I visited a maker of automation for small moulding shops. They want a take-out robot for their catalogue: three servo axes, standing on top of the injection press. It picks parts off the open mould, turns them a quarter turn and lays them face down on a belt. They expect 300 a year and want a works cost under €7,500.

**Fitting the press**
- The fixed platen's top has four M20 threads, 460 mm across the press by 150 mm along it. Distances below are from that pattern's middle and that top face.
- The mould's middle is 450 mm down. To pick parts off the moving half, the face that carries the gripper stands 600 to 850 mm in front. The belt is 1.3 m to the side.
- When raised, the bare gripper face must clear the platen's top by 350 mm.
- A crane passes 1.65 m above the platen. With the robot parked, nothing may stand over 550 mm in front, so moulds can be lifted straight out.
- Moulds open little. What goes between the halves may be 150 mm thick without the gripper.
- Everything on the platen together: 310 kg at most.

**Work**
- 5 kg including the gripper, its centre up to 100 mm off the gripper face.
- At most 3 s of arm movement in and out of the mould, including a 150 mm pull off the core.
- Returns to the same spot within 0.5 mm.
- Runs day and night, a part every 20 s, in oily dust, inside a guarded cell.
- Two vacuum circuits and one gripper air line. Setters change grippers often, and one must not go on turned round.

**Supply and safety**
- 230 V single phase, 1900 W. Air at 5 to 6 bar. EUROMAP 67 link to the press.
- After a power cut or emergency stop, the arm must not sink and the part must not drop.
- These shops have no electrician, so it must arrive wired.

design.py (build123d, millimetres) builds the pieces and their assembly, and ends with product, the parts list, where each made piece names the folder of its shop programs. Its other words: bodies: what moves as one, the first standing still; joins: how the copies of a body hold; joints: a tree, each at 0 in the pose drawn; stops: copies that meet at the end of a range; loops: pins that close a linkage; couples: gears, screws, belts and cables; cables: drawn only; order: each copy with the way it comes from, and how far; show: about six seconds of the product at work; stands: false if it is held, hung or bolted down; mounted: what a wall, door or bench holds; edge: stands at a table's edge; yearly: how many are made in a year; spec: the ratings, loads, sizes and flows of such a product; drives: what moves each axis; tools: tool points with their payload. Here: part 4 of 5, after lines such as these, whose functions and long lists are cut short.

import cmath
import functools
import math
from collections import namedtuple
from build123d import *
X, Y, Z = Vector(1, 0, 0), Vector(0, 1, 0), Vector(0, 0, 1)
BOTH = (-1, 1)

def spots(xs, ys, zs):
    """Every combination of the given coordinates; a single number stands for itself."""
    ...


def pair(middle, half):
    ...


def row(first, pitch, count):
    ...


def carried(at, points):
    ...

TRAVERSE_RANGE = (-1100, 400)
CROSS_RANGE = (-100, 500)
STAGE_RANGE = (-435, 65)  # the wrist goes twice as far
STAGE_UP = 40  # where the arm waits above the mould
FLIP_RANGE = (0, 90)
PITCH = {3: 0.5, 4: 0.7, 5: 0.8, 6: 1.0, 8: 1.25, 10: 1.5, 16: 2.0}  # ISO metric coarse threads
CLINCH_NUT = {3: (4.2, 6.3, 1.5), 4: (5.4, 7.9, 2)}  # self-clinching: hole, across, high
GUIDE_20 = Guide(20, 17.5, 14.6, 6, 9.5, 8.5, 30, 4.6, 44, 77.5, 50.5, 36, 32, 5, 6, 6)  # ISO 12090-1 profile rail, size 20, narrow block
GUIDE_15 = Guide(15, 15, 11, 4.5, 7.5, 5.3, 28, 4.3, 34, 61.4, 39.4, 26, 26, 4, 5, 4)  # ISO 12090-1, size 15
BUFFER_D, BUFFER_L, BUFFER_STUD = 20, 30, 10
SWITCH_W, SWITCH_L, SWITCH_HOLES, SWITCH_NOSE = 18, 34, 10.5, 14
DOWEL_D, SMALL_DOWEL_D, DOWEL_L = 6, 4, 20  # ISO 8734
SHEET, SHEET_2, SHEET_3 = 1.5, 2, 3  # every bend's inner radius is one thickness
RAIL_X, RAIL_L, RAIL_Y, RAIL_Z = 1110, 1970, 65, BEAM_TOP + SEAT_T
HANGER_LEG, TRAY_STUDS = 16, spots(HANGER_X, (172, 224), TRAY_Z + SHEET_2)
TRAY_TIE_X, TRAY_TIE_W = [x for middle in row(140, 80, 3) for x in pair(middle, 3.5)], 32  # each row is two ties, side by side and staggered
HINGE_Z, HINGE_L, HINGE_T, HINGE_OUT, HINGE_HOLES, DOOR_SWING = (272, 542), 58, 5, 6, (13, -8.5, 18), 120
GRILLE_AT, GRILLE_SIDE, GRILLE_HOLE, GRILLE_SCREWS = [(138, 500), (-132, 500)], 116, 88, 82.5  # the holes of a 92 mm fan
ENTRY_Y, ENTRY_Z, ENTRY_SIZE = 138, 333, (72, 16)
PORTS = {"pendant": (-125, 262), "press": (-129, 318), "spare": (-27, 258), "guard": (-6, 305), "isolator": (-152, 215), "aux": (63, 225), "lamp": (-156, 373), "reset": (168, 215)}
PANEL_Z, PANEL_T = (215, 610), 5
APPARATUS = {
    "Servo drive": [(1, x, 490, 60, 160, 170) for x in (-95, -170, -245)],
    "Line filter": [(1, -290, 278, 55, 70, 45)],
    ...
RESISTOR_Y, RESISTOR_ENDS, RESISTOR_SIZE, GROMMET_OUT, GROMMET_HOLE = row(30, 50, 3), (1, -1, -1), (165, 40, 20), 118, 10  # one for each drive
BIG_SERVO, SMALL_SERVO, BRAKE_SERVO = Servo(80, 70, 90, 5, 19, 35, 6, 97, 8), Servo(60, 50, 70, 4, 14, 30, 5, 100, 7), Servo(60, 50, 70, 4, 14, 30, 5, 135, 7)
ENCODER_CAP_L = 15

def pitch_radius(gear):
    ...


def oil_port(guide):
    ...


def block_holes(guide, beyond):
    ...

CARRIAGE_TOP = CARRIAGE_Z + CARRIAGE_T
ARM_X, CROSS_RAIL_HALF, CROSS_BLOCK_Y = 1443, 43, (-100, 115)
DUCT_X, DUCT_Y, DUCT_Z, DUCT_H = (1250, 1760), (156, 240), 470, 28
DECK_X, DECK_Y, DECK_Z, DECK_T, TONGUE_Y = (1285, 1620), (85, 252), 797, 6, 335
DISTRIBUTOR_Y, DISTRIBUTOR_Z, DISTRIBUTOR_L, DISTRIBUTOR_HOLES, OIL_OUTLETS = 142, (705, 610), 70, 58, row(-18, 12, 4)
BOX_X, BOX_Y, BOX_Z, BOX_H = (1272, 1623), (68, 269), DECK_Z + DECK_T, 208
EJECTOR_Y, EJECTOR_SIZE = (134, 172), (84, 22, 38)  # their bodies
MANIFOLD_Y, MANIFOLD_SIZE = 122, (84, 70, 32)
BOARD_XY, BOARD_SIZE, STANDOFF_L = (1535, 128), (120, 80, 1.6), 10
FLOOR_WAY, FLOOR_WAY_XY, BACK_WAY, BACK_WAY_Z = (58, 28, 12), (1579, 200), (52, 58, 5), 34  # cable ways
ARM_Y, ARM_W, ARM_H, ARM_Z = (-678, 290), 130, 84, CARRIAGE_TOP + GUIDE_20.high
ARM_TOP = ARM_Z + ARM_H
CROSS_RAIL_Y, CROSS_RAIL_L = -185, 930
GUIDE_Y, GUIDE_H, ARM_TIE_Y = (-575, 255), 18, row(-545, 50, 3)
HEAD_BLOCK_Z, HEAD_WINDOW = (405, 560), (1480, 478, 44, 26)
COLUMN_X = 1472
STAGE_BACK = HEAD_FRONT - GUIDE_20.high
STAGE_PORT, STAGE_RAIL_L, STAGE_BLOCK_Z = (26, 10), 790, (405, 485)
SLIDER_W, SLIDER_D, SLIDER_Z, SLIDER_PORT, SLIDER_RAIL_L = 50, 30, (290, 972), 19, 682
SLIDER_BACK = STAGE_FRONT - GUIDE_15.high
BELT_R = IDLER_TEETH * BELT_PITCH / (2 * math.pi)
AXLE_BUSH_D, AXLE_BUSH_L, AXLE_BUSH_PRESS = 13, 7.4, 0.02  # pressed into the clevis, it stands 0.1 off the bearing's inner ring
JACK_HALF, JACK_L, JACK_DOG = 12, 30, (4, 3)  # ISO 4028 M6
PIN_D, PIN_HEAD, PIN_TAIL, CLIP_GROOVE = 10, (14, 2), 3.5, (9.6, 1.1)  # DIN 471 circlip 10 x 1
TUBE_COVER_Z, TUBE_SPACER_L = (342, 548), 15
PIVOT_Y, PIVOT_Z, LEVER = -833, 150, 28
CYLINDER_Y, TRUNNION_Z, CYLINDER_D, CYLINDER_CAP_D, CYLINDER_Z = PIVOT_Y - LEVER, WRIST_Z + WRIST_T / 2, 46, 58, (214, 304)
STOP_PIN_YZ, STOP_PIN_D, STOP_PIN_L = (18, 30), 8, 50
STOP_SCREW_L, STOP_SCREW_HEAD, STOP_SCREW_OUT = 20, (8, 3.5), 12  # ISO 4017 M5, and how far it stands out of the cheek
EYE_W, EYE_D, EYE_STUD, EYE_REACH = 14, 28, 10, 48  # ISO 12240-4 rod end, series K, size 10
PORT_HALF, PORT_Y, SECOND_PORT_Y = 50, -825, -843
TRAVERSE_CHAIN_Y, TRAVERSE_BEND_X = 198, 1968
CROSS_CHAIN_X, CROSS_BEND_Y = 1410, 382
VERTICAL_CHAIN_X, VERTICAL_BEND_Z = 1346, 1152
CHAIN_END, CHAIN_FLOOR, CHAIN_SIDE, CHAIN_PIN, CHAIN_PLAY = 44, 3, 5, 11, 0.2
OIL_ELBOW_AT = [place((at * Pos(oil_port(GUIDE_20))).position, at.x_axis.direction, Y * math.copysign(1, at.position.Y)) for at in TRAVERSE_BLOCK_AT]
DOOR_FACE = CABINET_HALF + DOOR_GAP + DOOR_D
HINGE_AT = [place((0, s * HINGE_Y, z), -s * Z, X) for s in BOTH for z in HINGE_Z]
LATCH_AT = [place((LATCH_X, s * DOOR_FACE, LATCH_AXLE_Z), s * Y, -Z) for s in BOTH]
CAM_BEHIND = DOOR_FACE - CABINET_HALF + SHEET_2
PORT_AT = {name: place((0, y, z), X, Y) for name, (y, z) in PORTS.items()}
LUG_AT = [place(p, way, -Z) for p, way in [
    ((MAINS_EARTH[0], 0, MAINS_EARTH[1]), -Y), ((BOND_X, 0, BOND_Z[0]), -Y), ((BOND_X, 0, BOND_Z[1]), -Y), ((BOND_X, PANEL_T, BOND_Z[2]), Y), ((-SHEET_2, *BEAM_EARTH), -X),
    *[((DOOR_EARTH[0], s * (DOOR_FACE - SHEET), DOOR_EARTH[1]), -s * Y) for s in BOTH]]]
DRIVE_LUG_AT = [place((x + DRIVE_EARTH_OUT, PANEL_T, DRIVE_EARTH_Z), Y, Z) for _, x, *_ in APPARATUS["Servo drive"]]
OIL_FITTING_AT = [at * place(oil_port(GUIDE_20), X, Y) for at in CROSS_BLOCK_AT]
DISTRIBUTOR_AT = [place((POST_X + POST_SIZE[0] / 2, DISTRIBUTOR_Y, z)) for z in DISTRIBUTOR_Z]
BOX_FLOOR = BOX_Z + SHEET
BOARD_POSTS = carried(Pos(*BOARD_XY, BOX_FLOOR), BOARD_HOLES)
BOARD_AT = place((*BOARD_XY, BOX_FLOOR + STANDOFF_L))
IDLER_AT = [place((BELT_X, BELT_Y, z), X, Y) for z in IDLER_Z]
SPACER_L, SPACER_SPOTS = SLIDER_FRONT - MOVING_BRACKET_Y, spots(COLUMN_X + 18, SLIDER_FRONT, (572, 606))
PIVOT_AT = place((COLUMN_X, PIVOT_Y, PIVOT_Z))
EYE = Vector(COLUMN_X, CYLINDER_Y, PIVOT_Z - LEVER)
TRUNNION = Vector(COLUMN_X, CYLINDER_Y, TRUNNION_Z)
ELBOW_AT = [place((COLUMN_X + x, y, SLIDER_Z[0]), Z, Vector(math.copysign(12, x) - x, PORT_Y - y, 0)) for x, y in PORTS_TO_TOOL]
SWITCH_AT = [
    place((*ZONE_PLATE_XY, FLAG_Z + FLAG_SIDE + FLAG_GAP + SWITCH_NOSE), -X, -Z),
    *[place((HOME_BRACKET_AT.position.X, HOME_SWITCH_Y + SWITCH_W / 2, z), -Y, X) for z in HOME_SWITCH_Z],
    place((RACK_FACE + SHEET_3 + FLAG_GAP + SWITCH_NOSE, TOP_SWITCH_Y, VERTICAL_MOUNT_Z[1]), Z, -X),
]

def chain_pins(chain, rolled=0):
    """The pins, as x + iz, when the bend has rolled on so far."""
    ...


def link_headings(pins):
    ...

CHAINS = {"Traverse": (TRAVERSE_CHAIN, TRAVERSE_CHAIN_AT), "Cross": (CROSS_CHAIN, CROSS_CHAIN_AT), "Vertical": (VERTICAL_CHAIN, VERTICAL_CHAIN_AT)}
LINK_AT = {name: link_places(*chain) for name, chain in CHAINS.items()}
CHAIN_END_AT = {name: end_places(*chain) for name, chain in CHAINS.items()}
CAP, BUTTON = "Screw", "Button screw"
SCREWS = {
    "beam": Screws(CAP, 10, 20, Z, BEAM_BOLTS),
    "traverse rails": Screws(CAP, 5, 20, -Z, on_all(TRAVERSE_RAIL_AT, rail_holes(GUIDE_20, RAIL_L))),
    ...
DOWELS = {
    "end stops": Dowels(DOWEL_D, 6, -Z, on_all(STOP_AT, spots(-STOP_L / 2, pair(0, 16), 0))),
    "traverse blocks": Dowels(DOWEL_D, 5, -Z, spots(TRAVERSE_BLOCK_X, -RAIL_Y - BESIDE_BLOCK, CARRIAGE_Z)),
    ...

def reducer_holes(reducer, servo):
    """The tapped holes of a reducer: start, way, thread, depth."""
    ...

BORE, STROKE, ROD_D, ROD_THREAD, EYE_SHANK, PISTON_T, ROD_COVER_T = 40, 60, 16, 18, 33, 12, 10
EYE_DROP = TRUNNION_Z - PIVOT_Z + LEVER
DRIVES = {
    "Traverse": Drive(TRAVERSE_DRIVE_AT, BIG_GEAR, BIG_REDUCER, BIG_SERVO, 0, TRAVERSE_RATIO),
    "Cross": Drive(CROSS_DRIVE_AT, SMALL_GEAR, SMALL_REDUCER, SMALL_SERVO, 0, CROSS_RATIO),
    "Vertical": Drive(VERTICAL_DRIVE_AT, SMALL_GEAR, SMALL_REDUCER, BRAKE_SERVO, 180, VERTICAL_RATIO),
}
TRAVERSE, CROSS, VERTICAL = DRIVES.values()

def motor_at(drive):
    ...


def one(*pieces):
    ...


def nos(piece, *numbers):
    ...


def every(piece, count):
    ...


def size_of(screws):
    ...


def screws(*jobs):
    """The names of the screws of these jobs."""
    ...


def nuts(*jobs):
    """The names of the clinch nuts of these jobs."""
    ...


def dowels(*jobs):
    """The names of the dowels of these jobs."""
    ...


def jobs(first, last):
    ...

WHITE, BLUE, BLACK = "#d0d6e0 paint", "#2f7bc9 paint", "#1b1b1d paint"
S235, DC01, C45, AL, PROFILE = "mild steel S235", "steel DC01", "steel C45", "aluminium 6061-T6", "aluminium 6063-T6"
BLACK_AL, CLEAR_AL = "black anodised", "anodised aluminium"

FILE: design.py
MADE = [
    (S235, WHITE, ["Foot", "Front side", "Rear side", "Pedestal web", "Gusset rib", "Pedestal flange", "Beam", "Beam end", "Beam pad", "Rail seat", "Rack seat",
                   "Riser base", "Riser web", "Riser rib", "Riser top", "Mounting panel"]),
    (S235, BLACK, ["Cabinet bracket", "Post foot", "Post", "Deck", "Tray hanger", "Flag hanger", "Zone flag", "Home bracket"]),
    (DC01, WHITE, ["Chain tray", "Inner wall", "Outer wall", "Cabinet floor", "Cabinet roof", "Door lip", "Hood", "Front door", "Rear door", "Valve box",
                   "Box front", "Box back", "Lid", "Lid side", "Chain guide", "Belt cover", "Tube cover"]),
    (DC01, BLUE, ["Beam cap", "Arm cap", "Pinion guard", "Cable duct", "Fixed bracket", "Moving bracket"]),
    (DC01, BLACK, ["Zone plate", "Up flag"]),
    (C45, "blackened steel", ["Traverse rack", "Cross rack", "Vertical rack", "Traverse pinion", "Arm pinion", "Idler axle", "Wrist pin"]),
    (AL, BLACK_AL, ["End stop", "Carriage plate", "Buffer post", "Cross mount", "Stop lug", "Head plate", "Vertical mount", "Belt anchor", "End plate",
                    "Clevis", "Belt clamp", "Belt carrier", "Catch", "Wrist plate", "Tool plate", "Tool cheek"]),
    (AL, CLEAR_AL, ["Wrist knuckle"]),
    (PROFILE, CLEAR_AL, ["Cross arm"]),
    (PROFILE, "#97989a anodised", ["First stage", "Second stage"]),
    ("FR4", "green plastic", ["IO board"]),
]


def bought(name, material, finish, grams, threads=(), **more):
    return {"bought": name, "material": material, "finish": finish, "grams": grams, **({"threads": list(threads)} if threads else {}), **more}


def thread(start, way, d, depth, male=False):
    return {"male": male, "d": d, "pitch": PITCH.get(d, 1), "from": tuple(start), "to": tuple(start + way * depth)}


def tapped(points, way, d, depth):
    return [thread(p, way, d, depth) for p in points]


def standoff_piece(d, length, grams):
    return bought(f"hexagon standoff M{d} x {length:g}, male and female", "brass", "nickel", grams, [thread(Vector(0, 0, 0), -Z, d, 2 * d, True), thread(Vector(0, 0, length), -Z, d, 2 * d)])


def dowel_piece(d, length):
    return bought(f"hardened dowel pin {d} m6 x {length}, steel, ISO 8734", "hardened steel, 60 HRC", "ground steel", round(d * d * length / 163, 1))


def guide_pieces(rail, runner, guide, length, piped=False):
    name, per_mm, grams = {GUIDE_20: ("20, standard", 2.21, 300), GUIDE_15: ("15, standard", 1.45, 180)}[guide]
    name = f"profile rail and carriage {name}, {length} long"
    return {rail: bought(name, "bearing steel", "#77736a paint" if length == RAIL_L else "ground steel", round(per_mm * length)),
            runner: bought(name, "bearing steel", "blackened steel", grams, [*tapped(block_holes(guide, 0), -Z, guide.thread, guide.deep), *[thread(oil_port(guide), -X, guide.oil, 6)] * piped])}


def drive_pieces(axis, motor, motor_grams, reducer_grams):
    d = DRIVES[axis]
    reducer = f"planetary reducer {d.servo.frame} mm, {d.ratio}:1, keyed shafts"
    return {
        f"{axis} reducer": bought(reducer, "aluminium", CLEAR_AL, round(0.6 * reducer_grams), [thread(*hole) for hole in reducer_holes(d.reducer, d.servo)]),
        f"{axis} reducer output": bought(reducer, "steel", "steel", round(0.3 * reducer_grams)),
        f"{axis} reducer input": bought(reducer, "steel", "steel", round(0.1 * reducer_grams)),
        f"{axis} motor": bought(motor, "aluminium", CLEAR_AL, round(0.3 * motor_grams)),
        f"{axis} stator": bought(motor, "copper", "copper", round(0.42 * motor_grams)),
        f"{axis} rotor": bought(motor, "steel", "steel", round(0.23 * motor_grams)),
        f"{axis} encoder": bought(motor, "PBT-GF30", "#3a3a3c plastic", round(0.05 * motor_grams)),
    }


BRAKE_MOTOR = "AC servo motor 60 mm, 230 V 400 W, 1.27 N m, 3000 rpm, 17 bit absolute encoder, 24 V brake 2.4 N m"
OILER, EJECTOR, JUNCTION = "electric oiler 24 V 2 l with gauge", "vacuum ejector 24 V with silencer, check valve, separately switched blow-off valve with its own air inlet, and vacuum switch", "steel junction box 150 x 150 x 110 with conduit, gland and 5 m mains lead 3 x 2.5 mm2 with earthed 16 A plug"
HINGE, LATCH = "cabinet hinge 58 mm with stop at 120 degrees", "cabinet swing-handle latch with detent"
CYLINDER = f"trunnion air cylinder {BORE} x {STROKE} with air cushions, bushed trunnion seats, pilot check flow controls and two reed switches"
BARREL = [thread(Vector(0, 0, 0), -Z, 22, 24, True)]
PIECES = {
    **{name: {"folder": name.lower().replace(" ", "_"), "material": material, "finish": finish} for material, finish, names in MADE for name in names},
    **{size_of(s): {"bought": f"{'ISO4762' if s.head == CAP else 'ISO7380'} M{s.d}x{s.length}", "finish": "blackened steel" if s.head == CAP else "zinc steel"} for s in SCREWS.values()},
    **guide_pieces("Traverse rail", "Traverse block", GUIDE_20, RAIL_L, piped=True),
    **guide_pieces("Cross rail", "Cross block", GUIDE_20, CROSS_RAIL_L, piped=True),
    **guide_pieces("Stage rail", "Head block", GUIDE_20, STAGE_RAIL_L),
    **guide_pieces("Slider rail", "Stage block", GUIDE_15, SLIDER_RAIL_L),
    **drive_pieces("Traverse", "AC servo motor 80 mm, 230 V 750 W, 2.39 N m, 3000 rpm, 17 bit absolute encoder", 2300, 2400),
    **drive_pieces("Cross", "AC servo motor 60 mm, 230 V 400 W, 1.27 N m, 3000 rpm, 17 bit absolute encoder", 1200, 1100),
    **drive_pieces("Vertical", BRAKE_MOTOR, 1300, 1100),
    "Vertical brake": bought(BRAKE_MOTOR, "steel", "blackened steel", 380),
    "Set screw": {"bought": "ISO4026 M5x6"},
    **{f"Clinch nut M{d}": {"bought": f"CLINCH M{d}"} for d in CLINCH_NUT},
    "Tray stud": {"bought": "STUD M5x25"},
    "Earth stud": {"bought": "STUD M5x10"},
    "Lock nut": {"bought": "ISO7040 M5"},
    "Stop screw": {"bought": f"ISO4017 M5x{STOP_SCREW_L}", "finish": "blackened steel"},
    "Stop nut": {"bought": "ISO4032 M5"},
    "Jack screw": bought(f"set screw with dog point ISO 4028 M6 x {JACK_L}", "steel", "blackened steel", 5, [thread(Vector(0, 0, 0), Z, 6, JACK_L - JACK_DOG[1], True)]),
    "Jack nut": {"bought": "ISO4035 M6"},
    **{f"Dowel {d}x{DOWEL_L}": dowel_piece(d, DOWEL_L) for d in (DOWEL_D, SMALL_DOWEL_D)},
    "Stop pin": dowel_piece(STOP_PIN_D, STOP_PIN_L),
    **{name: bought("cable tie 3.6 x 200, nylon, 180 N", "PA6", "black plastic", 1, flexible=True) for name in ("Tray tie", "Arm tie")},
    "Traverse key": bought("parallel key DIN6885 A 6 x 6 x 25", "steel C45", "steel", 7),
    "Arm key": bought("parallel key DIN6885 A 5 x 5 x 25", "steel C45", "steel", 5),
    "Buffer": bought("urethane buffer 20 x 30 with M6 stud", "TPU", "#b9b9b2 plastic", 16, [thread(Vector(0, 0, 0), -Z, 6, BUFFER_STUD, True)]),
    "Proximity switch": bought("inductive proximity switch 18 x 18, 24 V, 5 mm, PNP, with make and break outputs", "PBT-GF30", "#e0452c plastic", 45),
    "Oiler pump": bought(OILER, "aluminium", "#a9a898 paint", 1900),
    "Oiler tank": bought(OILER, "PC", "#2b211b plastic", 350),
    "Air regulator": bought("air filter regulator G1/4 with lockable shut-off and exhaust valve and pressure switch, 0.5 MPa", "aluminium", "#23407f paint", 620),
    "Oil distributor": bought("oil distributor, 4 metered outlets", "brass", "#6b665a paint", 160),
    "Oil fitting": bought("straight oil fitting M6 for 4 mm tube", "brass", "brass", 6, [thread(Vector(0, 0, 0), -Z, GUIDE_20.oil, 5, True)]),
    "Oil elbow": bought("oil elbow M6 for 4 mm tube", "brass", "brass", 12, [thread(Vector(0, 0, 0), -Z, GUIDE_20.oil, 5, True)]),
    "Air block": bought("air junction block with two plugged spare ports G1/4", "aluminium", "aluminium", 130, tapped(spots(0, pair(0, 20), 0), Z, 4, 9)),
    "Roof plug": bought("blanking grommet for a 32 mm hole", "rubber EPDM", "#9da1a6 plastic", 6),
    "Grommet": bought("push-in cone grommet, 10 mm hole, 7 mm bore", "rubber EPDM", "black rubber", 0.5),
    **{f"{name} edge guard": bought(f"rubber edge channel for a {t:g} mm wall, cut to length", "rubber EPDM", "black rubber", grams)
       for name, t, grams in (("Panel", PANEL_T, 7), ("Floor", SHEET + DECK_T, 4), ("Back", SHEET, 3))},
    "Hinge wall leaf": bought(HINGE, "zinc", BLACK, 40),
    "Hinge door leaf": bought(HINGE, "zinc", BLACK, 35, tapped(spots(0, HINGE_HOLES[1], pair(0, HINGE_HOLES[2])), X, 4, HINGE_T)),
    "Latch body": bought(LATCH, "zinc", BLACK, 190, tapped(spots((-24, 95), 0, 0), Z, 4, 5.5)),
    "Latch handle": bought(LATCH, "zinc", BLACK, 85, [thread(Vector(0, 0, -CAM_BEHIND - 1.8), Z, 4, 10)]),
    "Latch cam": bought("latch cam 62 mm with ramps, for a 7 mm square", "steel", "zinc steel", 36),
    "Door seal": bought("self-adhesive hollow EPDM door seal 10 x 19.5, cut to length", "rubber EPDM", "black rubber", 110),
    "Filter grille": bought("fan grille 116 mm with filter mat", "ABS V0", "#c9c6ba plastic", 80, tapped(spots(pair(0, GRILLE_SCREWS / 2), pair(0, GRILLE_SCREWS / 2), 0), Z, 4, 7.5)),
    "Fan": bought("fan 92 mm 24 V 3 W with finger guard", "PBT-GF30", "black plastic", 110),
    "Panel socket": bought("circular panel socket M22, keyed, with cap", "zinc", BLACK, 60, BARREL),
    "Isolator": bought("two-pole rotary isolator 22 mm, 230 V 16 A", "PA6", "#3a2224 plastic", 60, BARREL),
    "Reset button": bought("push button 22 mm, 24 V", "PA6", "black plastic", 35, BARREL),
    "Cable gland": bought("cable gland M22 for 7 mm cable", "PA6", "black plastic", 12, BARREL),
    "Blanking gland": bought("blanking gland M22", "PA6", "#9a9a96 plastic", 12, BARREL),
    "Panel nut": bought("panel nut M22 x 1", "brass", "nickel", 8, [thread(Vector(0, 0, 0), Z, 22, 4)]),
    "Cable entry": bought("split cable entry frame with clamping grommet", "PA6", "black plastic", 45, tapped(spots(pair(0, ENTRY_SIZE[0] / 2 + 9), 0, 0), Z, 4, 8)),
    "Junction box": bought(JUNCTION, "steel", "#7d8082 paint", 1700, tapped(spots(0, pair(0, 55), pair(0, 55)), -X, 5, 7)),
    "Conduit": bought(JUNCTION, "steel", "#b9bcc2 paint", 320),
    "Servo drive": bought("AC servo drive 230 V 750 W, 5.5 A rated, 16 A peak, with quick stop input, safe torque off, dynamic brake and brake output", "PC-ABS V0", "#33353a plastic", 1400),
    "Line filter": bought("line filter 230 V 16 A", "steel", "zinc steel", 330),
    "Contactor": bought("contactor 230 V 18 A, coil 24 V", "PA6 V0", "#d9d9d2 plastic", 480),
    "Motion controller": bought("three-axis motion controller 24 V 15 W", "steel", "#2c4f86 paint", 750),
    "Power supply": bought("enclosed power supply 230 V to 24 V 150 W", "aluminium", "aluminium", 520),
    "Circuit breaker": bought("two-pole circuit breaker 230 V 16 A", "PA6 V0", "white plastic", 230),
    "Fuse block": bought("fuse terminal block 24 V with five 5 x 20 fuses: 2 A, 2 A, 2 A, 1 A and 0.5 A", "PA6 V0", "#8a8d90 plastic", 110),
    "Safety relay": bought("two-channel safety relay 24 V with instant contacts, contacts delayed by 0.5 s and monitored reset", "PA6 V0", "#e3c21d plastic", 330),
    "Press relay block": bought("EUROMAP 67 relay and terminal block 24 V", "PA6 V0", "#3f8a52 plastic", 380),
    "Earth lug": bought("earth ring terminal M5 with toothed lock washer", "brass", "tin", 2),
    "Braking resistor": bought("aluminium-clad braking resistor 50 ohm 100 W", "aluminium", "aluminium", 260),
    "Valve manifold": bought("manifold with solenoid valves 24 V 2.5 W: one 5/3 exhaust centre, one 5/2 double solenoid with pilot check, two 3/2 normally open; two supply outlets for the blow-off", "aluminium", "aluminium", 840),
    "Vacuum ejector": bought(EJECTOR, "aluminium", "aluminium", 200),
    "Silencer": bought(EJECTOR, "PP", "#5b86e0 plastic", 8),
    "Standoff": standoff_piece(3, STANDOFF_L, 2),
    "Idler": bought("flanged idler pulley HTD 5M, 28 teeth, 15 mm belt, for two 6900 bearings", "aluminium", "aluminium", 55),
    "Bearing inner ring": {"bought": "BEARING 6900"},
    "Bearing outer ring": {"bought": "BEARING 6900"},
    "Axle bush": bought(f"ground steel bush {PIN_D} x {AXLE_BUSH_D} x {AXLE_BUSH_L}", "steel", "ground steel", 3),
    "Doubling belt": bought("polyurethane timing belt HTD 5M, 15 wide, steel cords, endless, 1570 long, working pull 1000 N", "TPU", "black rubber", 105, flexible=True),
    "Bracket spacer": standoff_piece(4, SPACER_L, 8),
    "Cover spacer": standoff_piece(3, TUBE_SPACER_L, 3),
    "Eye spacer": bought("spacer sleeve 10 x 14 x 7", "steel", "zinc steel", 4),
    "Pivot bush": bought("flanged composite bush 10 x 12 x 12, flange 18", "mild steel strip with sintered bronze and PTFE lining", "tin-plated steel", 4.2),
    "Circlip": bought("shaft circlip DIN 471 10 x 1", "spring steel", "blackened steel", 0.4, flexible=True),
    "Flip cylinder": bought(CYLINDER, "aluminium", "#343436 paint", 380),
    "Flip piston": bought(CYLINDER, "steel", "chrome", 160, [thread(Vector(0, 0, EYE_SHANK - EYE_DROP), Z, EYE_STUD, ROD_THREAD)]),
    "Rod end": bought("rod end M10, male, right-hand, bore 10, 14 kN, with lock nut", "steel", "zinc steel", 60, [thread(Vector(0, 0, EYE_SHANK), Z, EYE_STUD, EYE_REACH - EYE_SHANK, True)]),
    "Trunnion pin": bought("hardened pull-out pin ISO 8735 8 x 35", "hardened shaft steel", "ground steel", 12),
    "Push-in elbow": bought("push-in elbow M6 for 6 mm tube", "brass", "nickel", 9, [thread(Vector(0, 0, 0), -Z, 6, 5, True)]),
    "Tool port": bought("push-in fitting M6 for 6 mm tube", "brass", "#2a2a2a plastic", 7, [thread(Vector(0, 0, 0), -Z, 6, 5, True)]),
    **{f"{axis} {part}": bought(f"cable chain {c.h - 6} x {c.w - 2 * CHAIN_SIDE}, bend radius {c.r:.0f}, {c.links} links, with end brackets and tie combs", "PA6-GF30", "#232325 plastic", round(c.w * c.h * c.pitch / 3300))
       for axis, (c, _) in CHAINS.items() for part in ("chain end", "inner link", "outer link")},
}


# ---- Bodies and joints
def drive_still(axis):
    return one(f"{axis} reducer", f"{axis} motor", f"{axis} stator", f"{axis} encoder")


def link_body(axis, k):
    return f"{axis.lower()} chain link {k + 1}"


def link_copy(axis, k):
    return f"{axis} {'outer' if k % 2 else 'inner'} link-{k // 2 + 1}"


CHAIN_WAYS = {"Traverse": ("frame", "carriage", "traverse", 1), "Cross": ("arm", "carriage", "crosswise", -1), "Vertical": ("arm", "second stage", "vertical", 2)}  # bodies at its ends, slide, travel per mm of that slide
PINIONS = {"Traverse": ["Traverse pinion-1", "Traverse key-1", "Set screw-1"], "Cross": ["Arm pinion-1", "Arm key-1", "Set screw-2"], "Vertical": ["Arm pinion-2", "Arm key-2", "Set screw-3"]}
BODIES = {
    "frame": one("Foot"),
    "carriage": [*one("Carriage plate", "Buffer post", "Cross mount", "Pinion guard", "Cable duct", "Zone plate", "Home bracket", "Post foot", "Post", "Deck",
                      "Valve box", "Box front", "Box back", "Lid", "Valve manifold", "Air block", "IO board", "Floor edge guard", "Back edge guard"),
                 *nuts("lid front", "lid back", "traverse chain head"), "Traverse chain end-2", "Cross chain end-2", *dowels("traverse blocks", "cross blocks"), *every("Oil distributor", 2), *every("Oil fitting", 4),
                 *every("Traverse block", 4), *every("Oil elbow", 4), *every("Cross block", 4), *nos("Buffer", 3, 4), *every("Proximity switch", 3), *every("Lid side", 2), *every("Vacuum ejector", 2),
                 *every("Silencer", 2), *every("Standoff", len(BOARD_POSTS)), *drive_still("Traverse"), *drive_still("Cross"), *screws(*jobs("traverse blocks", "cross chain foot"))],
    "arm": [*one("Cross arm", "Cross rack", "Arm cap", "Chain guide", "Head plate", "Vertical mount", "Belt anchor", "Belt clamp", "Fixed bracket", "Vertical brake", "Cross chain end", "Vertical chain end"),
            *dowels("head blocks", "vertical mount"), *every("Arm tie", len(ARM_TIE_Y)),
            *every("Cross rail", 2), *every("Stop lug", 4), *every("Head block", 2), "Proximity switch-4", *nuts("vertical chain foot"), *drive_still("Vertical"), *screws(*jobs("cross rails", "vertical chain foot"))],
    "first stage": [*one("First stage", "Stage rail", "Vertical rack", "Doubling belt", "Belt cover", "Up flag"), "Stop lug-5", *every("Stage block", 2), *every("End plate", 2), *every("Clevis", 2),
                    *every("Jack screw", 2), *every("Jack nut", 2),
                    *every("Idler axle", 2), *every("Bearing inner ring", 4), *every("Axle bush", 4), *nos("Circlip", 1, 2), *nos("Buffer", 5, 6), *screws(*jobs("stage rail", "cover front"))],
    "second stage": [*one("Second stage", "Slider rail", "Belt carrier", "Tube cover", "Moving bracket", "Wrist plate", "Wrist knuckle", "Stop pin", "Catch"), "Belt clamp-2", "Vertical chain end-2",
                     "Buffer-7", *every("Pivot bush", 2), *dowels("knuckle", "wrist"),
                     *every("Bracket spacer", 2), *every("Trunnion pin", 2), *nos("Set screw", 4, 5), *every("Cover spacer", 4), *nuts("vertical chain head"),
                     *every("Push-in elbow", 3), *every("Tool port", 3), *screws(*jobs("slider rail", "wrist"))],
    "tool": ["Tool plate-1", *every("Tool cheek", 2), *screws("cheeks"), *every("Wrist pin", 2), *nos("Circlip", 3, 4), *every("Eye spacer", 2), *nos("Set screw", 6, 7, 8, 9),
             *every("Stop screw", 4), *every("Stop nut", 4)],
    "cylinder": one("Flip cylinder"),
    "piston": one("Flip piston", "Rod end"),
    "lower idler": ["Idler-1", *nos("Bearing outer ring", 1, 2)],
    "upper idler": ["Idler-2", *nos("Bearing outer ring", 3, 4)],
    **{f"{axis.lower()} pinion": [*PINIONS[axis], f"{axis} reducer output-1"] for axis in DRIVES},
    **{f"{axis.lower()} rotor": one(f"{axis} rotor", f"{axis} reducer input") for axis in DRIVES},
    "front door": ["Front door-1", "Door seal-1", "Latch body-1", "Earth stud-1", "Earth lug-6", "Lock nut-7", *nos("Hinge door leaf", 1, 2), *screws("front door hinges", "front latch")],
    "rear door": ["Rear door-1", "Door seal-2", "Latch body-2", "Earth stud-2", "Earth lug-7", "Lock nut-8", *nos("Hinge door leaf", 3, 4), *screws("rear door hinges", "rear latch")],
    "front handle": ["Latch handle-1", "Latch cam-1", *screws("front cam")],
    "rear handle": ["Latch handle-2", "Latch cam-2", *screws("rear cam")],
    **{link_body(axis, k): [link_copy(axis, k)] for axis, (chain, _) in CHAINS.items() for k in range(chain.links)},
}


def joint(name, kind, on, moves, at, axis, travel=None, **more):
    return {"name": name, "type": kind, "on": on, "moves": moves, "at": tuple(at), "axis": tuple(axis), **({"range": travel} if travel else {}), **more}


def drive_joints(axis, on):
    at, name = DRIVES[axis].at, axis.lower()
    return [joint(f"{name} {part}", "hinge", on, f"{name} {part}", (at * Pos(0, 0, z)).position, at.z_axis.direction) for part, z in (("pinion", 5), ("rotor", DRIVES[axis].reducer.length))]


def door_joints(k, name):
    hinge, latch = HINGE_AT[2 * k], LATCH_AT[k]
    return [joint(f"{name} door", "hinge", "frame", f"{name} door", (hinge * Pos(HINGE_OUT, 0, 0)).position, hinge.z_axis.direction, (0, DOOR_SWING),
                  after={f"{name} latch": 90}, holds_by=[f"Latch cam-{k + 1}", "Outer wall-1"]),
            joint(f"{name} latch", "hinge", f"{name} door", f"{name} handle", latch.position, latch.z_axis.direction, holds_by=[f"Latch handle-{k + 1}", f"Latch body-{k + 1}"])]


def link_bends(chain, travel=0):
    """The angle at each pin when the last end has gone so far."""
    rolled = travel / 2
    for _ in range(3):
        rolled += (chain_pins(chain)[-1].real + travel - chain_pins(chain, rolled)[-1].real) / 2
    headings = [0, *link_headings(chain_pins(chain, rolled))]
    return [b - a for a, b in zip(headings, headings[1:])]


def chain_joints(axis):
    chain = CHAINS[axis][0]
    full = math.ceil(2 * math.degrees(math.asin(chain.pitch / 2 / chain.r))) + 2 * LINK_SLACK
    return [joint(link_body(axis, k), "hinge", link_body(axis, k - 1) if k else CHAIN_WAYS[axis][0], link_body(axis, k), at.position, -at.y_axis.direction,
                  (round(-bend - LINK_SLACK * (k > 0), 2), round(full - bend, 2)), limp=True) for k, (at, bend) in enumerate(zip(LINK_AT[axis], link_bends(chain)))]


LINK_SLACK = 3
JOINTS = [
    joint("traverse", "slide", "frame", "carriage", (ARM_X, -RAIL_Y, RAIL_Z + GUIDE_20.h / 2), X, TRAVERSE_RANGE),
    joint("crosswise", "slide", "carriage", "arm", (ARM_X - CROSS_RAIL_HALF, 0, ARM_Z - GUIDE_20.h / 2), Y, CROSS_RANGE),
    joint("vertical", "slide", "arm", "first stage", (COLUMN_X, STAGE_BACK + GUIDE_20.h / 2, sum(HEAD_BLOCK_Z) / 2), Z, STAGE_RANGE),
    # The doubling belt moves the second stage as far again, which makes the wrist's stroke 1000
    joint("telescope", "slide", "first stage", "second stage", (COLUMN_X, SLIDER_BACK + GUIDE_15.h / 2, sum(STAGE_BLOCK_Z) / 2), Z, STAGE_RANGE),
    joint("flip", "hinge", "second stage", "tool", PIVOT_AT.position, -X, FLIP_RANGE),
    joint("trunnion", "hinge", "second stage", "cylinder", TRUNNION, X),
    joint("piston", "slide", "cylinder", "piston", TRUNNION - Z * 60, Z, (0, 2 * LEVER)),
    *[joint(name, "hinge", "first stage", name, at.position, X) for name, at in zip(("lower idler", "upper idler"), IDLER_AT)],
    *drive_joints("Traverse", "carriage"), *drive_joints("Cross", "carriage"), *drive_joints("Vertical", "arm"),
    *door_joints(0, "front"), *door_joints(1, "rear"),
    *[hinge for axis in CHAINS for hinge in chain_joints(axis)],
]
LOOPS = [
    {"between": ["piston", "tool"], "at": tuple(EYE), "axis": tuple(X)},
    *[{"between": [link_body(axis, chain.links - 1), CHAIN_WAYS[axis][1]], "at": tuple(CHAIN_END_AT[axis][1].position), "axis": tuple(at.y_axis.direction)} for axis, (chain, at) in CHAINS.items()],
]
# The controller ends each stroke just short of its buffer; the ranges run to the buffers
STOPS = [{"joint": name, "at": at, "between": between} for name, at, between in [
    ("traverse", TRAVERSE_RANGE[0], ["Carriage plate-1", "Buffer-1"]), ("traverse", TRAVERSE_RANGE[1], ["Carriage plate-1", "Buffer-2"]),
    ("crosswise", CROSS_RANGE[0], ["Stop lug-1", "Buffer-4"]), ("crosswise", CROSS_RANGE[1], ["Stop lug-2", "Buffer-3"]),
    ("vertical", STAGE_RANGE[0], ["Buffer-6", "Stop lug-4"]), ("vertical", STAGE_RANGE[1], ["Buffer-5", "Stop lug-3"]),
    ("telescope", STAGE_RANGE[0], ["Buffer-7", "Stop lug-5"]),
    ("flip", FLIP_RANGE[0], ["Stop screw-1", "Stop pin-1"]), ("flip", FLIP_RANGE[1], ["Stop screw-2", "Stop pin-1"]),
    ("front door", DOOR_SWING, ["Hinge door leaf-1", "Hinge wall leaf-1"]), ("rear door", DOOR_SWING, ["Hinge door leaf-3", "Hinge wall leaf-3"])]]
AXES = {"Traverse": ("traverse", 1, 2.39), "Cross": ("crosswise", 1, 1.27), "Vertical": ("vertical", -1, 1.27)}  # joint, sense of the pinion, motor's rated N m
GEAR_EFFICIENCY, MOTOR_RPM, OVERLOAD = 0.95, 3000, 3

COUPLES = [
    *[{"follows": f"{axis.lower()} pinion", "drive": name, "ratio": sense * math.degrees(1 / pitch_radius(DRIVES[axis].gear)), "between": [PINIONS[axis][0], f"{axis} rack-1"]} for axis, (name, sense, _) in AXES.items()],
    *[{"follows": f"{axis.lower()} rotor", "drive": f"{axis.lower()} pinion", "ratio": d.ratio, "between": one(f"{axis} reducer input", f"{axis} reducer output"), "unit": True} for axis, d in DRIVES.items()],
    {"follows": "lower idler", "drive": "vertical", "ratio": -math.degrees(1 / BELT_R), "between": ["Idler-1", "Belt clamp-1"], "belt": "Doubling belt-1"},
    {"follows": "upper idler", "drive": "lower idler", "between": ["Idler-2", "Idler-1"], "belt": "Doubling belt-1"},
    {"follows": "telescope", "drive": "upper idler", "ratio": -math.radians(BELT_R), "between": ["Belt clamp-2", "Idler-2"], "belt": "Doubling belt-1"},
]


def servo_rating(axis):
    (name, _, torque), d = AXES[axis], DRIVES[axis]
    force = torque * d.ratio * GEAR_EFFICIENCY / pitch_radius(d.gear) * 1000
    return {"joint": name, "by": one(f"{axis} stator", f"{axis} rotor"), "rated": int(force), "peak": int(OVERLOAD * force),
            "speed": int(MOTOR_RPM / 60 / d.ratio * 2 * math.pi * pitch_radius(d.gear)), "brake": d.servo is BRAKE_SERVO}


def flip_torque(mpa):
    """On the piston's rod side, which lifts the tool, at the end of the swing."""
    return round(mpa * math.pi / 4 * (BORE**2 - ROD_D**2) * LEVER / 1000, 1)


def welds(*pairs):
    return [[a, b, "weld"] for a, others in pairs for b in others]


NUTS_IN = {
    "Cabinet roof-1": ("hood", "resistors"), "Inner wall-1": ("wall hinges",), "Box front-1": ("lid front",), "Box back-1": ("lid back",), "Chain tray-1": ("traverse chain foot",),
    "Cable duct-1": ("traverse chain head",), "Fixed bracket-1": ("vertical chain foot",), "Moving bracket-1": ("vertical chain head",),
}
DOWELS_IN = {"Carriage plate-1": ("traverse blocks", "cross blocks"), "Head plate-1": ("head blocks",), "Vertical mount-1": ("vertical mount",), "Wrist plate-1": ("knuckle", "wrist")}
# MIG fillets on plate and tube, TIG on the sheet boxes, stitches between the panel and the walls
JOINS = [
    *welds(("Foot-1", one("Front side", "Rear side")), ("Front side-1", [*every("Pedestal web", 2), *every("Gusset rib", 3), "Pedestal flange-1"]),
           ("Rear side-1", [*every("Pedestal web", 2), *every("Gusset rib", 3), "Pedestal flange-1"]),
           ("Beam-1", [*one("Beam end", "Rack seat"), *every("Beam pad", 2), *every("Rail seat", 2)]),
           ("Inner wall-1", one("Cabinet floor", "Cabinet roof", "Mounting panel")), ("Outer wall-1", one("Cabinet floor", "Cabinet roof", "Mounting panel")),
           ("Post-1", one("Post foot", "Deck")), ("Valve box-1", one("Box front", "Box back")), ("Lid-1", every("Lid side", 2)),
           *[(sheet, every("Door lip", 4)) for sheet in one("Inner wall", "Outer wall")], ("Cabinet floor-1", nos("Door lip", 1, 2)), ("Cabinet roof-1", nos("Door lip", 3, 4)),
           ("Riser web-1", one("Riser base", "Riser top")), *[(rib, one("Riser base", "Riser web", "Riser top")) for rib in every("Riser rib", 4)],
           *[(plate, every("Pedestal web", 2)) for plate in one("Foot", "Pedestal flange")]),
    *[[nut, sheet, "press"] for sheet, held in NUTS_IN.items() for nut in nuts(*held)],
    *[[stud, "Chain tray-1", "press"] for stud in every("Tray stud", len(TRAY_STUDS))],
    ["Earth stud-1", "Front door-1", "press"], ["Earth stud-2", "Rear door-1", "press"],
    *[[f"Bearing outer ring-{k}", f"Idler-{(k + 1) // 2}", "press"] for k in range(1, 5)],
    *[[copy, "Wrist knuckle-1", "press"] for copy in [*every("Pivot bush", 2), "Stop pin-1"]],
    *[[f"Axle bush-{k}", f"Clevis-{(k + 1) // 2}", "press"] for k in range(1, 5)],
    *[[pin, f"End stop-{k // 2 + 1}", "press"] for k, pin in enumerate(dowels("end stops"))],
    *[[pin, plate, "press"] for plate, held in DOWELS_IN.items() for pin in dowels(*held)],
    ["Door seal-1", "Front door-1", "glue"], ["Door seal-2", "Rear door-1", "glue"],
    *[[rubber, "Cabinet roof-1", "snap"] for rubber in ["Roof plug-1", *every("Grommet", len(RESISTOR_Y))]],
    *[[guard, "Mounting panel-1", "snap"] for guard in every("Panel edge guard", 2)],
    ["Floor edge guard-1", "Deck-1", "snap"], ["Back edge guard-1", "Box back-1", "snap"],
]


# ---- Order of assembly
def put(copies, way=None, travel=30, **more):
    return {"put": [copies] if isinstance(copies, str) else copies, **({"from": tuple(way), "travel": travel} if way else {}), **more}


def screw_in(*names):
    return [put(screws(job), -SCREWS[job].way, SCREWS[job].length + 2) for job in names]


def from_inside(copies, seats, way, travel):
    """What is fitted inside the cabinet comes through the nearer doorway."""
    sides = [(s, [c for c, p in zip(copies, seats) if s * p.Y > 0]) for s in BOTH]
    return [put(names, path=[tuple(way * travel), (0, s * 30, 0), (0, 0, 32), (0, s * DOOR_FACE, 0)]) for s, names in sides if names]


def screw_inside(*names):
    return [step for job in names for step in from_inside(screws(job), SCREWS[job].seats, -SCREWS[job].way, max(SCREWS[job].length + 2, 40))]


def chain_in(axis, way, travel):
    return put([*every(f"{axis} chain end", 2), *[link_copy(axis, k) for k in range(CHAINS[axis][0].links)]], way, travel)


def unit(name, steps, way, travel):
    return [{"group": name, "steps": steps}, put(f"@{name}", way, travel)]


def clinched(sheet, way, travel, *more):
    """A sheet that gets its nuts on the bench before it goes in."""
    return unit(f"{sheet[:-2].lower()} with nuts", [put(sheet), *[put(nuts(job), SCREWS[job].way, 5) for job in NUTS_IN[sheet]], *more], way, travel)


def dowelled(plate):
    """A plate, and its dowels pressed in."""
    return [put(plate), *[put(dowels(job), DOWELS[job].way, DOWEL_L) for job in DOWELS_IN[plate]]]


def piped(block_copy, fitting, at, way, travel):
    """A guide block gets its oil fitting on the bench, and is then run on to its rail."""
    return unit(f"{block_copy.lower()} with fitting", [put(block_copy), put(fitting, at.z_axis.direction, 8)], way, travel)


def with_nut(screw, nut, way):
    """An adjusting screw goes in with its lock nut on."""
    return unit(f"{screw.lower()} with nut", [put(screw), put(nut, way, 20)], Z, 28)


def geared(axis):
    """A reducer with its keyed pinion."""
    at, (wheel, key, set_screw) = DRIVES[axis].at, PINIONS[axis]
    return [put(one(f"{axis} reducer", f"{axis} reducer output", f"{axis} reducer input")), put(key, at.x_axis.direction, 8), put(wheel, -at.z_axis.direction, 36),
            put(set_screw, at.y_axis.direction, 10)]


def motor_on(axis):
    parts = one(f"{axis} motor", f"{axis} stator", f"{axis} rotor", f"{axis} encoder") + ["Vertical brake-1"] * (axis == "Vertical")
    return [put(parts, DRIVES[axis].at.z_axis.direction, 40), *screw_in(f"{axis.lower()} motor")]


def door_unit(k, name, way):
    leaves = nos("Hinge door leaf", 2 * k - 1, 2 * k) + nos("Hinge wall leaf", 2 * k - 1, 2 * k)
    steps = [put(f"{name.title()} door-1"), put(f"Earth stud-{k}", way, 12), put(f"Earth lug-{k + 5}", -way, 20), put(f"Lock nut-{k + 6}", -way, 20), put([f"Latch body-{k}", f"Latch handle-{k}"], way, 30), put(f"Latch cam-{k}", -way, 10),
             *screw_in(f"{name} latch", f"{name} cam"), put(leaves, X, 10), *screw_in(f"{name} door hinges"), put(f"Door seal-{k}", -way, 25)]
    return [{"group": f"{name} door", "steps": steps}, put(f"@{name} door", path=[(12, 0, 0), tuple(way * 40)])]


# The endless belt is laid round both idlers before their forks close them in; it is fitted and changed as this set
BELT_SET = [
    put(every("Idler", 2)), *[put([f"Bearing inner ring-{n}", f"Bearing outer ring-{n}"], X * (-1) ** n, 10) for n in range(1, 5)], put("Doubling belt-1", in_place="wound"),
    *[step for k, way in ((1, -Z), (2, Z)) for step in unit(f"clevis {k}", [put(f"Clevis-{k}"), put(f"Axle bush-{2 * k - 1}", -X, 10), put(f"Axle bush-{2 * k}", X, 10)], way, 45)],
    put(every("Idler axle", 2), -X, 42), put(nos("Circlip", 1, 2), X, 5),
]
# The cheeks, the spacers and the rod end are stacked on their pin on the bench
TOOL_SET = [
    put("Wrist pin-2"), put("Tool cheek-1", X, 54), put("Eye spacer-1", X, 44), *unit("cylinder", [put(one("Flip cylinder", "Flip piston")), put("Rod end-1", -Z, 18)], X, 60),
    put("Eye spacer-2", X, 24), put("Tool cheek-2", X, 46), put("Circlip-4", X, 5), put("Tool plate-1", -Z, 10), *screw_in("cheeks"), put(nos("Set screw", 8, 9), -Y, 12),
    *[step for k in range(1, 5) for step in with_nut(f"Stop screw-{k}", f"Stop nut-{k}", -Z)],
]
# The arm is run into its blocks first, so that they line up on the rails before the carriage plate is screwed to them
ARM_SET = [
    put("Cross arm-1"), put(every("Cross rail", 2), -Z), *screw_in("cross rails"), put(nos("Stop lug", 1, 2), -Z), *screw_in("arm lugs"),
    put("Cross rack-1", X), *screw_in("cross rack", "targets"), put("Chain guide-1", Z), *screw_in("chain guide"),
    *[step for k, at in enumerate(OIL_FITTING_AT, 1) for step in piped(f"Cross block-{k}", f"Oil fitting-{k}", at, -at.z_axis.direction, 620 if k % 2 else 230)],
    *unit("carriage", [*dowelled("Carriage plate-1"), put("Buffer post-1", Z), *screw_in("buffer post"), put("Buffer-3", -Y, 12), put("Buffer-4", Y, 12)], -Z, 40), *screw_in("cross blocks"),
    *clinched("Cable duct-1", -Z, 30), *screw_in("duct"), *unit("zone switch", [put("Zone plate-1"), put("Proximity switch-1", -X), *screw_in("zone switch")], -Z, 30), *screw_in("zone plate"),
]
REAR_APPARATUS, FRONT_APPARATUS = ([c for name, items in APPARATUS.items() if items[0][0] == s for c in every(name, len(items))] for s in (1, -1))
ORDER = [
    put("Foot-1"), put("Rear side-1", Z), put(every("Pedestal web", 2) + every("Gusset rib", 3), -Y), put("Front side-1", -Y), put("Pedestal flange-1", Z),
    *unit("beam", [put("Beam-1"), put("Beam end-1", -X), put(every("Beam pad", 2), -Z), put("Rack seat-1", Z), put(every("Rail seat", 2), Z)], Z, 30), *screw_in("beam"),
    put(every("Traverse rail", 2), Z), *screw_in("traverse rails"), put("Traverse rack-1", Z), *screw_in("traverse rack"),
    *[step for k, at in enumerate(OIL_ELBOW_AT, 1) for step in piped(f"Traverse block-{k}", f"Oil elbow-{k}", at, X, 870)],
    put(["Oiler pump-1", "Oiler tank-1"], Y), put("Air regulator-1", Y), *screw_in("oiler", "regulator"),
    put(["Flag hanger-1", *every("Tray hanger", 2)], Y), *screw_in("hangers"), put("Zone flag-1", Y), *screw_in("zone flag"),
    *clinched("Chain tray-1", Z, 40, put(every("Tray stud", len(TRAY_STUDS)), Z, 40)), put(every("Lock nut", len(TRAY_STUDS)), path=[(0, 0, -8), (0, 60, 0)]),

    *unit("arm", ARM_SET, Z, 60), *screw_in("traverse blocks"),
    *[step for k in (1, 2) for step in unit(f"end stop {k}", [put(f"End stop-{k}"), put(dowels("end stops")[2 * k - 2:2 * k], -Z, DOWEL_L)], Z, 30)], *screw_in("end stops"),
    put("Buffer-1", X, 12), put("Buffer-2", -X, 12), put("Beam cap-1", X), *screw_in("beam cap"),
    *unit("home switches", [put("Home bracket-1"), put(nos("Proximity switch", 2, 3), -Y), *screw_in("home switches")], Z, 20), *screw_in("home bracket"),
    *unit("traverse gear", geared("Traverse"), Z, 50), *screw_in("traverse reducer"), *motor_on("Traverse"),
    *unit("cross drive", [put("Cross mount-1"), *unit("cross gear", geared("Cross"), X, 45), *screw_in("cross reducer"), *motor_on("Cross")], Z, 120), *screw_in("cross mount"),
    *unit("post", [put("Post foot-1"), put("Post-1", Z), put("Deck-1", Z), put(every("Oil distributor", 2), X), *screw_in("distributor"), put("Air block-1", Z), *screw_in("air block")], Z, 20), *screw_in("post"),
    put("Pinion guard-1", Z, 65), *screw_in("guard"), put("Arm cap-1", Y), *screw_in("arm cap"),
    *unit("head", [*dowelled("Head plate-1"), put(every("Head block", 2) + ["Belt anchor-1"], -Y), *screw_in("head blocks", "anchor")], -Y, 20), *screw_in("head"),
    put(nos("Stop lug", 3, 4), -Y), *screw_in("head lugs"),
    *unit("first stage", [put("First stage-1"), put(every("Stage block", 2), -Y), *screw_in("stage blocks"), put("Stage rail-1", Y), *screw_in("stage rail"),
                          put("Vertical rack-1", X), *screw_in("vertical rack"), put("Up flag-1", X), put("Stop lug-5", -Y), *screw_in("up flag", "catch lug")], Z, 360),
    *unit("second stage", [put("Second stage-1"), put("Slider rail-1", Y), *screw_in("slider rail"), put("Belt carrier-1", -X), put("Catch-1", X), *screw_in("carrier", "catch"),
                           put("Buffer-7", -Z, 12)], Z, 800),
    *unit("foot end", [put("End plate-1"), put("Buffer-5", Z, 12)], -Z, 90), *screw_in("bottom plate"),
    *unit("top end", [put("End plate-2"), put("Buffer-6", -Z, 12)], Z, 90), *screw_in("top plate"),
    *unit("belt set", BELT_SET, -X, 70), *screw_in("bottom clevis", "tensioner"), *with_nut("Jack screw-1", "Jack nut-1", Z), *with_nut("Jack screw-2", "Jack nut-2", Z),
    put("Belt clamp-1", -Y, 5), put("Belt clamp-2", Y, 5), *screw_in("head clamp", "slider clamp"),
    *unit("vertical drive", [*dowelled("Vertical mount-1"), *unit("vertical gear", geared("Vertical"), X, 45), *screw_in("vertical reducer"), *motor_on("Vertical")], X, 30), *screw_in("vertical mount"),
    put("Proximity switch-4", Z), *screw_in("top switch"), put("Belt cover-1", -X, 55), *screw_in("cover side", "cover front"),

    *unit("wrist", [*dowelled("Wrist plate-1"), *unit("knuckle", [put("Wrist knuckle-1"), put("Pivot bush-1", -X, 14), put("Pivot bush-2", X, 14), put("Stop pin-1", X, 40)], -Z, 10),
                    *screw_in("knuckle"), put(every("Push-in elbow", 3), Z, 8), put(every("Tool port", 3), -Z, 8)], -Z, 40), *screw_in("wrist"),
    *unit("tool", TOOL_SET, -Y, 100), put("Wrist pin-1", -X, 54), put("Circlip-3", X, 5), put(nos("Set screw", 6, 7), Z, 12),
    put("Trunnion pin-1", -X, 40), put("Trunnion pin-2", X, 40), put(nos("Set screw", 4, 5), -Y, 22),
    put(every("Cover spacer", 4), -Y), put("Tube cover-1", -Y), *screw_in("tube cover"), put(every("Bracket spacer", 2), -Y), *clinched("Moving bracket-1", -Y, 40), *screw_in("moving bracket"),
    *clinched("Fixed bracket-1", -X, 30), *screw_in("fixed bracket"),

    *unit("valve box", [put("Valve box-1"), *clinched("Box front-1", -Y, 30), *clinched("Box back-1", Y, 30)], Z, 10), *screw_in("valve box"),
    put("Floor edge guard-1", Z, 215), put("Back edge guard-1", path=[(0, -10, 0), (0, 0, 215)]),
    put(every("Vacuum ejector", 2) + every("Silencer", 2), path=[(55, 0, 0), (0, 0, 215)]), put("Valve manifold-1", Z, 215), *screw_in("manifold", "ejectors"),
    put(every("Standoff", len(BOARD_POSTS)), Z, 10), put("IO board-1", Z, 210), *screw_in("board"),
    chain_in("Traverse", X, 20), chain_in("Cross", Y, 20), chain_in("Vertical", Z, 300),
    *screw_in("traverse chain foot", "traverse chain head", "cross chain foot", "cross chain head", "vertical chain foot"),
    put(screws("vertical chain head"), path=[(0, 45, 0), (-100, 0, 0)]),
    put(every("Tray tie", len(TRAY_TIE_X)) + every("Arm tie", len(ARM_TIE_Y)), in_place="tied"),
    *unit("lid", [put("Lid-1"), put("Lid side-1", -Y), put("Lid side-2", Y)], Z, 20), *screw_in("lid front", "lid back"),

    put("Cabinet bracket-1", Z), *screw_in("bracket foot"),
    *unit("cabinet", [put("Cabinet floor-1"), put(nos("Door lip", 1, 2), Z), *clinched("Inner wall-1", X, 30), put("Outer wall-1", -X), put("Mounting panel-1", Z, 430),
                      put(nos("Door lip", 3, 4), Z), *clinched("Cabinet roof-1", Z, 30),
                      put(every("Panel socket", 4) + one("Isolator", "Reset button", "Cable gland", "Blanking gland", "Cable entry"), X),
                      *from_inside(every("Panel nut", len(PORTS)), [at.position for at in PORT_AT.values()], -X, 24), *screw_inside("entry"),
                      put(every("Filter grille", 2) + one("Junction box", "Conduit"), -X), put("Fan-1", X), *screw_inside("fan", "grille", "junction box")], -X, 50), *screw_inside("cabinet", "bracket back"),
    *from_inside(["Earth lug-5"], [LUG_AT[4].position], -X, 24), *screw_inside("beam earth"), put(every("Panel edge guard", 2), -Y, DOOR_FACE), put(every("Grommet", len(RESISTOR_Y)), Z, 10),
    *[step for k, screw in enumerate(screws("drive earth"), len(LUG_AT) + 1) for step in (put(f"Earth lug-{k}", path=[(0, 30, 0), (0, 0, -30), (0, DOOR_FACE, 0)]), put(screw, Y, 10))],
    put(REAR_APPARATUS, Y, 60), put(FRONT_APPARATUS, -Y, 60), put(every("Earth lug", 3), -Y, DOOR_FACE), put("Earth lug-4", Y, DOOR_FACE),
    *screw_in("rear apparatus", "front apparatus", "front earth", "rear earth"),
    put(every("Braking resistor", len(RESISTOR_Y)), Z), *screw_in("resistors"), put("Hood-1", Z), *screw_in("hood"), put("Roof plug-1", Z, 10),
    *door_unit(1, "front", -Y), *door_unit(2, "rear", Y), *screw_in("wall hinges"),

    *unit("riser", [put("Riser base-1"), put("Riser web-1", Z), put(every("Riser rib", 4), Z), put("Riser top-1", Z)], -Y, 50),
]


# ---- One cycle: over the mould, down, grip, strip, up, out along the beam with the flip, set down, return
CYCLE = [
    ({"traverse": -1045, "crosswise": 300, "vertical": STAGE_UP, "flip": 90}, 1.2),
    ({"vertical": -320}, 0.7),
    ({"crosswise": 120}, 0.4),
    ({"crosswise": 300}, 0.4),
    ({"vertical": STAGE_UP}, 0.7),
    ({"traverse": 215, "crosswise": 0, "flip": 0}, 1.3),
    ({"vertical": -320}, 0.7),
    ({"traverse": 0, "vertical": 0}, 0.8),
]
CHAIN_STEP, CHAIN_LAG, FREE_PINS = 90, 0.3, {"Traverse": (4, 25), "Cross": (10, 26), "Vertical": (3, 18)}


def chain_pose(axis, slide):
    """The chain rolls with its slide; one pin in each run takes up what is left."""
    chain = CHAINS[axis][0]
    turns = [b - a for a, b in zip(link_bends(chain), link_bends(chain, slide * CHAIN_WAYS[axis][3] + CHAIN_LAG * bool(slide)))]
    return {link_body(axis, k): round(turn, 3) for k, turn in enumerate(turns) if k not in FREE_PINS[axis]}


def show():
    now, steps = dict.fromkeys(CYCLE[0][0], 0), []
    for goal, seconds in CYCLE:
        moving = {axis: way[2] for axis, way in CHAIN_WAYS.items() if way[2] in goal}
        count = max(math.ceil(abs((goal[name] - now[name]) * CHAIN_WAYS[axis][3]) / CHAIN_STEP) for axis, name in moving.items())
        clock = [seconds * math.acos(1 - 2 * k / count) / math.pi for k in range(count + 1)]
        for k in range(1, count + 1):
            pose = {name: round(now[name] + (goal[name] - now[name]) * k / count, 2) for name in goal}
            links = {link: turn for axis, name in moving.items() for link, turn in chain_pose(axis, pose[name]).items()}
            steps.append({"move": pose | links, "seconds": round(clock[k] - clock[k - 1], 3), "steady": True})
        now |= goal
    return steps


# ---- Cables and tubes
def lead(d, finish, *corners):
    """A cable through corners (body, x, y, z), each rounded by 3.2 diameters or by a fifth number; with 0 it passes through the point."""
    points, through = [Vector(*c[1:4]) for c in corners], []
    ways = [(b - a).normalized() for a, b in zip(points, points[1:])]
    stations = [(corners[0][0], points[0], ways[0])]
    for corner, p, before, after in zip(corners[1:], points[1:], ways, ways[1:]):
        back = (corner[4] if len(corner) > 4 else 3.2 * d) * math.tan(math.radians(before.get_angle(after)) / 2)
        stations += [(corner[0], p - before * back, before), (corner[0], p + after * back, after)] if back > 0.5 else [(corner[0], p, (before + after).normalized())]
    for body, p, way in stations + [(corners[-1][0], points[-1], ways[-1])]:
        if not through or (p - Vector(through[-1][1])).length > 0.5:
            through.append([body, [round(v, 2) for v in p], [round(v, 3) for v in way]])
    return {"d": d, "finish": finish, "through": through}


def in_chain(axis, side, out):
    """The corners of a lane through a chain: side is across it, out is toward the outside of the bend."""
    (chain, at), (first, last, *_), pins = CHAINS[axis], CHAIN_WAYS[axis], chain_pins(CHAINS[axis][0])
    ends = carried(at, [Vector(pins[0].real - CHAIN_END, side, -out), Vector(pins[-1].real - CHAIN_END, side, pins[-1].imag + out)])
    links = [(link_body(axis, k), *(link * Pos(chain.pitch / 2, side, -out)).position, 0) for k, link in enumerate(LINK_AT[axis])]
    return [(first, *ends[0]), *links[::2], (last, *ends[1])]


def on(body, *points):
    return [(body, *p) for p in points]


def socket(drive, encoder):
    """The mouth of a motor's power or encoder socket."""
    r, end = drive.servo.frame / 2, drive.servo.length - ENCODER_CAP_L
    return (motor_at(drive) * Pos(0, r + (8 if encoder else 10), end + (6.5 if encoder else -26))).position


GREY, DARK, RED_TUBE, BLUE_TUBE, OIL_TUBE, EARTH = "#6d6f73 plastic", "black rubber", "#c8402c plastic", "#2b62c9 plastic", "#c9bf6a plastic", "#9bb83a plastic"
LANE = dict(zip(("cross power", "cross encoder", "oil", "signals", "air", "vertical power", "vertical encoder", "traverse encoder", "traverse power"), (170, 177, 182.5, 188.5, 196.5, 204.5, 211.5, 218.5, 225.5)))
TRAY_LEVEL, DUCT_LEVEL, ENTRY_SHIFT = ENTRY_Z, DUCT_Z + 26, ENTRY_Y - TRAVERSE_CHAIN_Y
DRIVE_X = dict(zip(("traverse", "cross", "vertical"), (x for _, x, *_ in APPARATUS["Servo drive"])))
DRIVE_BOTTOM, DRIVE_FACE = 410, PANEL_T + 176
BOTTOM, TOP = ({name: z + s * h / 2 for name, ((_, _, z, _, h, _), *_) in APPARATUS.items()} for s in BOTH)
CONTROLS_Z = BOTTOM["Motion controller"]
POST_LANE = dict(zip(("air", "vertical power", "vertical encoder", "signals"), row(FLOOR_WAY_XY[0] - 14, 9, 4)))
TOOL_LINES = ("vacuum 1", "vacuum 2", "grip")


def along_beam(name):
    return in_chain("Traverse", LANE[name] - TRAVERSE_CHAIN_Y, 6.5)


def from_cabinet(name):
    y = LANE[name]
    return on("frame", (40, y + ENTRY_SHIFT, TRAY_LEVEL), (120, y, TRAY_LEVEL), *[(x, y, TRAY_LEVEL) for x in TRAY_TIE_X]) + along_beam(name)


def from_drive(name):
    x, y = DRIVE_X[name.split()[0]], LANE[name] + ENTRY_SHIFT
    return on("frame", (x, y, DRIVE_BOTTOM), (x, y, TRAY_LEVEL)) + from_cabinet(name)


def up_post(name, top):
    x, y = POST_LANE[name], FLOOR_WAY_XY[1] - 6
    return on("carriage", (1690, LANE[name], DUCT_LEVEL), (1625, LANE[name], 535), (x, y, 610), (x, y, top))


def along_arm(x, out):
    return in_chain("Cross", CROSS_CHAIN_X - x, out)[::-1]


def traverse_motor_lead(name, d, encoder, x):
    y, end = LANE[name], socket(TRAVERSE, encoder)
    return lead(d, GREY, *from_drive(name), *on("carriage", (x, y, DUCT_LEVEL), (x, y, 545), (x - 25, 70, 545), (x - 50, end.Y, 585), (x - 50, end.Y, end.Z), tuple(end)))


def cross_motor_lead(name, d, encoder):
    y, end = LANE[name], socket(CROSS, encoder)
    return lead(d, GREY, *from_drive(name), *on("carriage", (1690, y, DUCT_LEVEL), (1690, y, end.Z), (end.X, y - 55, end.Z), tuple(end)))


def vertical_motor_lead(name, d, encoder, x):
    y, end, low, top = LANE[name], socket(VERTICAL, encoder), BOX_Z + 11, ARM_TOP + 21.5
    return lead(d, GREY, *from_drive(name), *up_post(name, 845), *on("carriage", (1520, y, 845), (1465, y, low), (x, y, low)), *along_arm(x, -5),
                *on("arm", (x, -600 - 12 * encoder, top), (1530, -660 - 10 * encoder, top), (1600, end.Y + 24 - 9 * encoder, 590), (end.X - 45, end.Y, end.Z + 24), (end.X, end.Y, end.Z + 24), tuple(end)))


def down_column(k, out, x_arm, z_arm, x_slider, y_slider):
    """From the arm's top through the upright chain into the tube cover."""
    x, y = VERTICAL_CHAIN_X - 15 + 7.5 * k, -630 - 6 * k
    lane = in_chain("Vertical", VERTICAL_CHAIN_X - x, out)
    return [*on("arm", (x_arm, y, z_arm), (x, y, z_arm), (x, y, 540 + 12 * (out < 0)), (x, lane[0][2], 540 + 12 * (out < 0))), *lane,
            *on("second stage", (x, lane[-1][2], 718 + 7 * k), (x_slider, y_slider, 590 + 7 * k))]


def mouth(elbow):
    return (elbow * Pos(12, 0, 13)).position


def air_tube(k, job, finish):
    """From an ejector or a valve through two chains to the wrist."""
    x, x_slider, level = CROSS_CHAIN_X - 16 + 8 * k, COLUMN_X + 6.1 * (k - 2), BOX_Z + 20
    if job.startswith("vacuum"):
        y = EJECTOR_Y[job == "vacuum 2"]
        start = [(1335, y, BOX_FLOOR + EJECTOR_SIZE[2]), (1335, y, 876), (x, 205, 860), (x, 235, level)]
    else:
        start = [(x, MANIFOLD_Y + MANIFOLD_SIZE[1] / 2, level)]
    if job in TOOL_LINES:
        end = on("second stage", (x_slider, PORT_Y, SLIDER_Z[0] + 13), tuple(mouth(ELBOW_AT[TOOL_LINES.index(job)])))
    else:
        end = on("second stage", (x_slider, PORT_Y, CYLINDER_Z[1] + 14)) + on("cylinder", (COLUMN_X + (7 if job == "flip up" else -7), CYLINDER_Y + 12, CYLINDER_Z[1] + 14))
    return lead(6, finish, *on("carriage", *start), *along_arm(x, 5), *down_column(k, 5, x, ARM_TOP + 11.5, x_slider, PORT_Y), *end)


def lug_end(number, further=0):
    return tuple(((LUG_AT + DRIVE_LUG_AT)[number] * Pos(17 + further, 0, 2.8)).position)


def door_bond(k, body):
    """An earth wire from the panel to a door, with a loop for its swing."""
    s = BOTH[k]
    return lead(3, EARTH, *on("frame", lug_end(2 + k), lug_end(2 + k, 14), (-34, s * 90, 355), (-34, s * 195, 385), (-70, s * 205, 300)), *on(body, lug_end(5 + k, 30), lug_end(5 + k)))


def wire(d, finish, *points, body="frame"):
    return lead(d, finish, *on(body, *points))


def drive_bond(k):
    """An earth wire from the panel to a drive's earth terminal."""
    number = len(LUG_AT) + k
    x, y, top = lug_end(number, 22)
    return wire(3, EARTH, lug_end(number), (x, y, top), (x, 55, top), (x, 55, TOP["Servo drive"]))


def outlet(distributor, k):
    return (DISTRIBUTOR_AT[distributor] * Pos(30, 0, OIL_OUTLETS[k])).position


def oil_tube(k):
    """From the upper distributor down to a traverse block; those to the far blocks first cross over the beam."""
    x, start, end = 1654 + 5 * k, outlet(0, k), (OIL_ELBOW_AT[k] * Pos(20, 0, 9.5)).position
    side = math.copysign(104 if k < 2 else 112, end.Y)
    down = [tuple(start), (x, start.Y, start.Z), (x, 112 - 6 * k, 620), (x, 112 - 6 * k, 516)]
    across = [(x + 14, side, 516)] if end.Y < 0 else []
    return wire(4, OIL_TUBE, *down, *across, (x + 26, side, end.Z), (end.X, side, end.Z), tuple(end), body="carriage")


def cross_oil_tube(k, number, lane):
    """From the lower distributor over the post's foot, and flat along the carriage plate to a cross block."""
    start, end = outlet(1, 3 - k), (OIL_FITTING_AT[number] * Pos(0, 0, 14)).position
    x, y, over, flat = 1540 - 6 * k, 100 + 5 * k, CARRIAGE_TOP + 22, CARRIAGE_TOP + 2.3
    down = [tuple(start), (1647, start.Y, start.Z), (1647, y, 560), (1647, y, over), (x, y, over), (x, 62, flat)]
    return wire(4, OIL_TUBE, *down, (x, lane, flat), (end.X, lane, flat), tuple(end), body="carriage")


def terminal(name, x, level):
    """A point on the upper (1) or lower (-1) terminal row of a unit on the panel's front, x from its middle."""
    _, middle, z, _, h, d = APPARATUS[name][0]
    return middle + x, -d - 6, z + level * (h / 2 - 11.5)


def patch(d, finish, start, end, out):
    """A wire between two terminals, which stands that far off the panel."""
    return wire(d, finish, start, (start[0], -out, start[2]), (end[0], -out, end[2]), end)


def switch_tail(number):
    return tuple((SWITCH_AT[number] * Pos(SWITCH_NOSE - SWITCH_L, 0, SWITCH_W / 2)).position)


def to_plug(plug, high):
    """From that height straight down to a plug on the IO board."""
    x, y, z = (BOARD_AT * Pos(plug)).position
    return [(x, y, high), (x, y, z + BOARD_SIZE[2])]
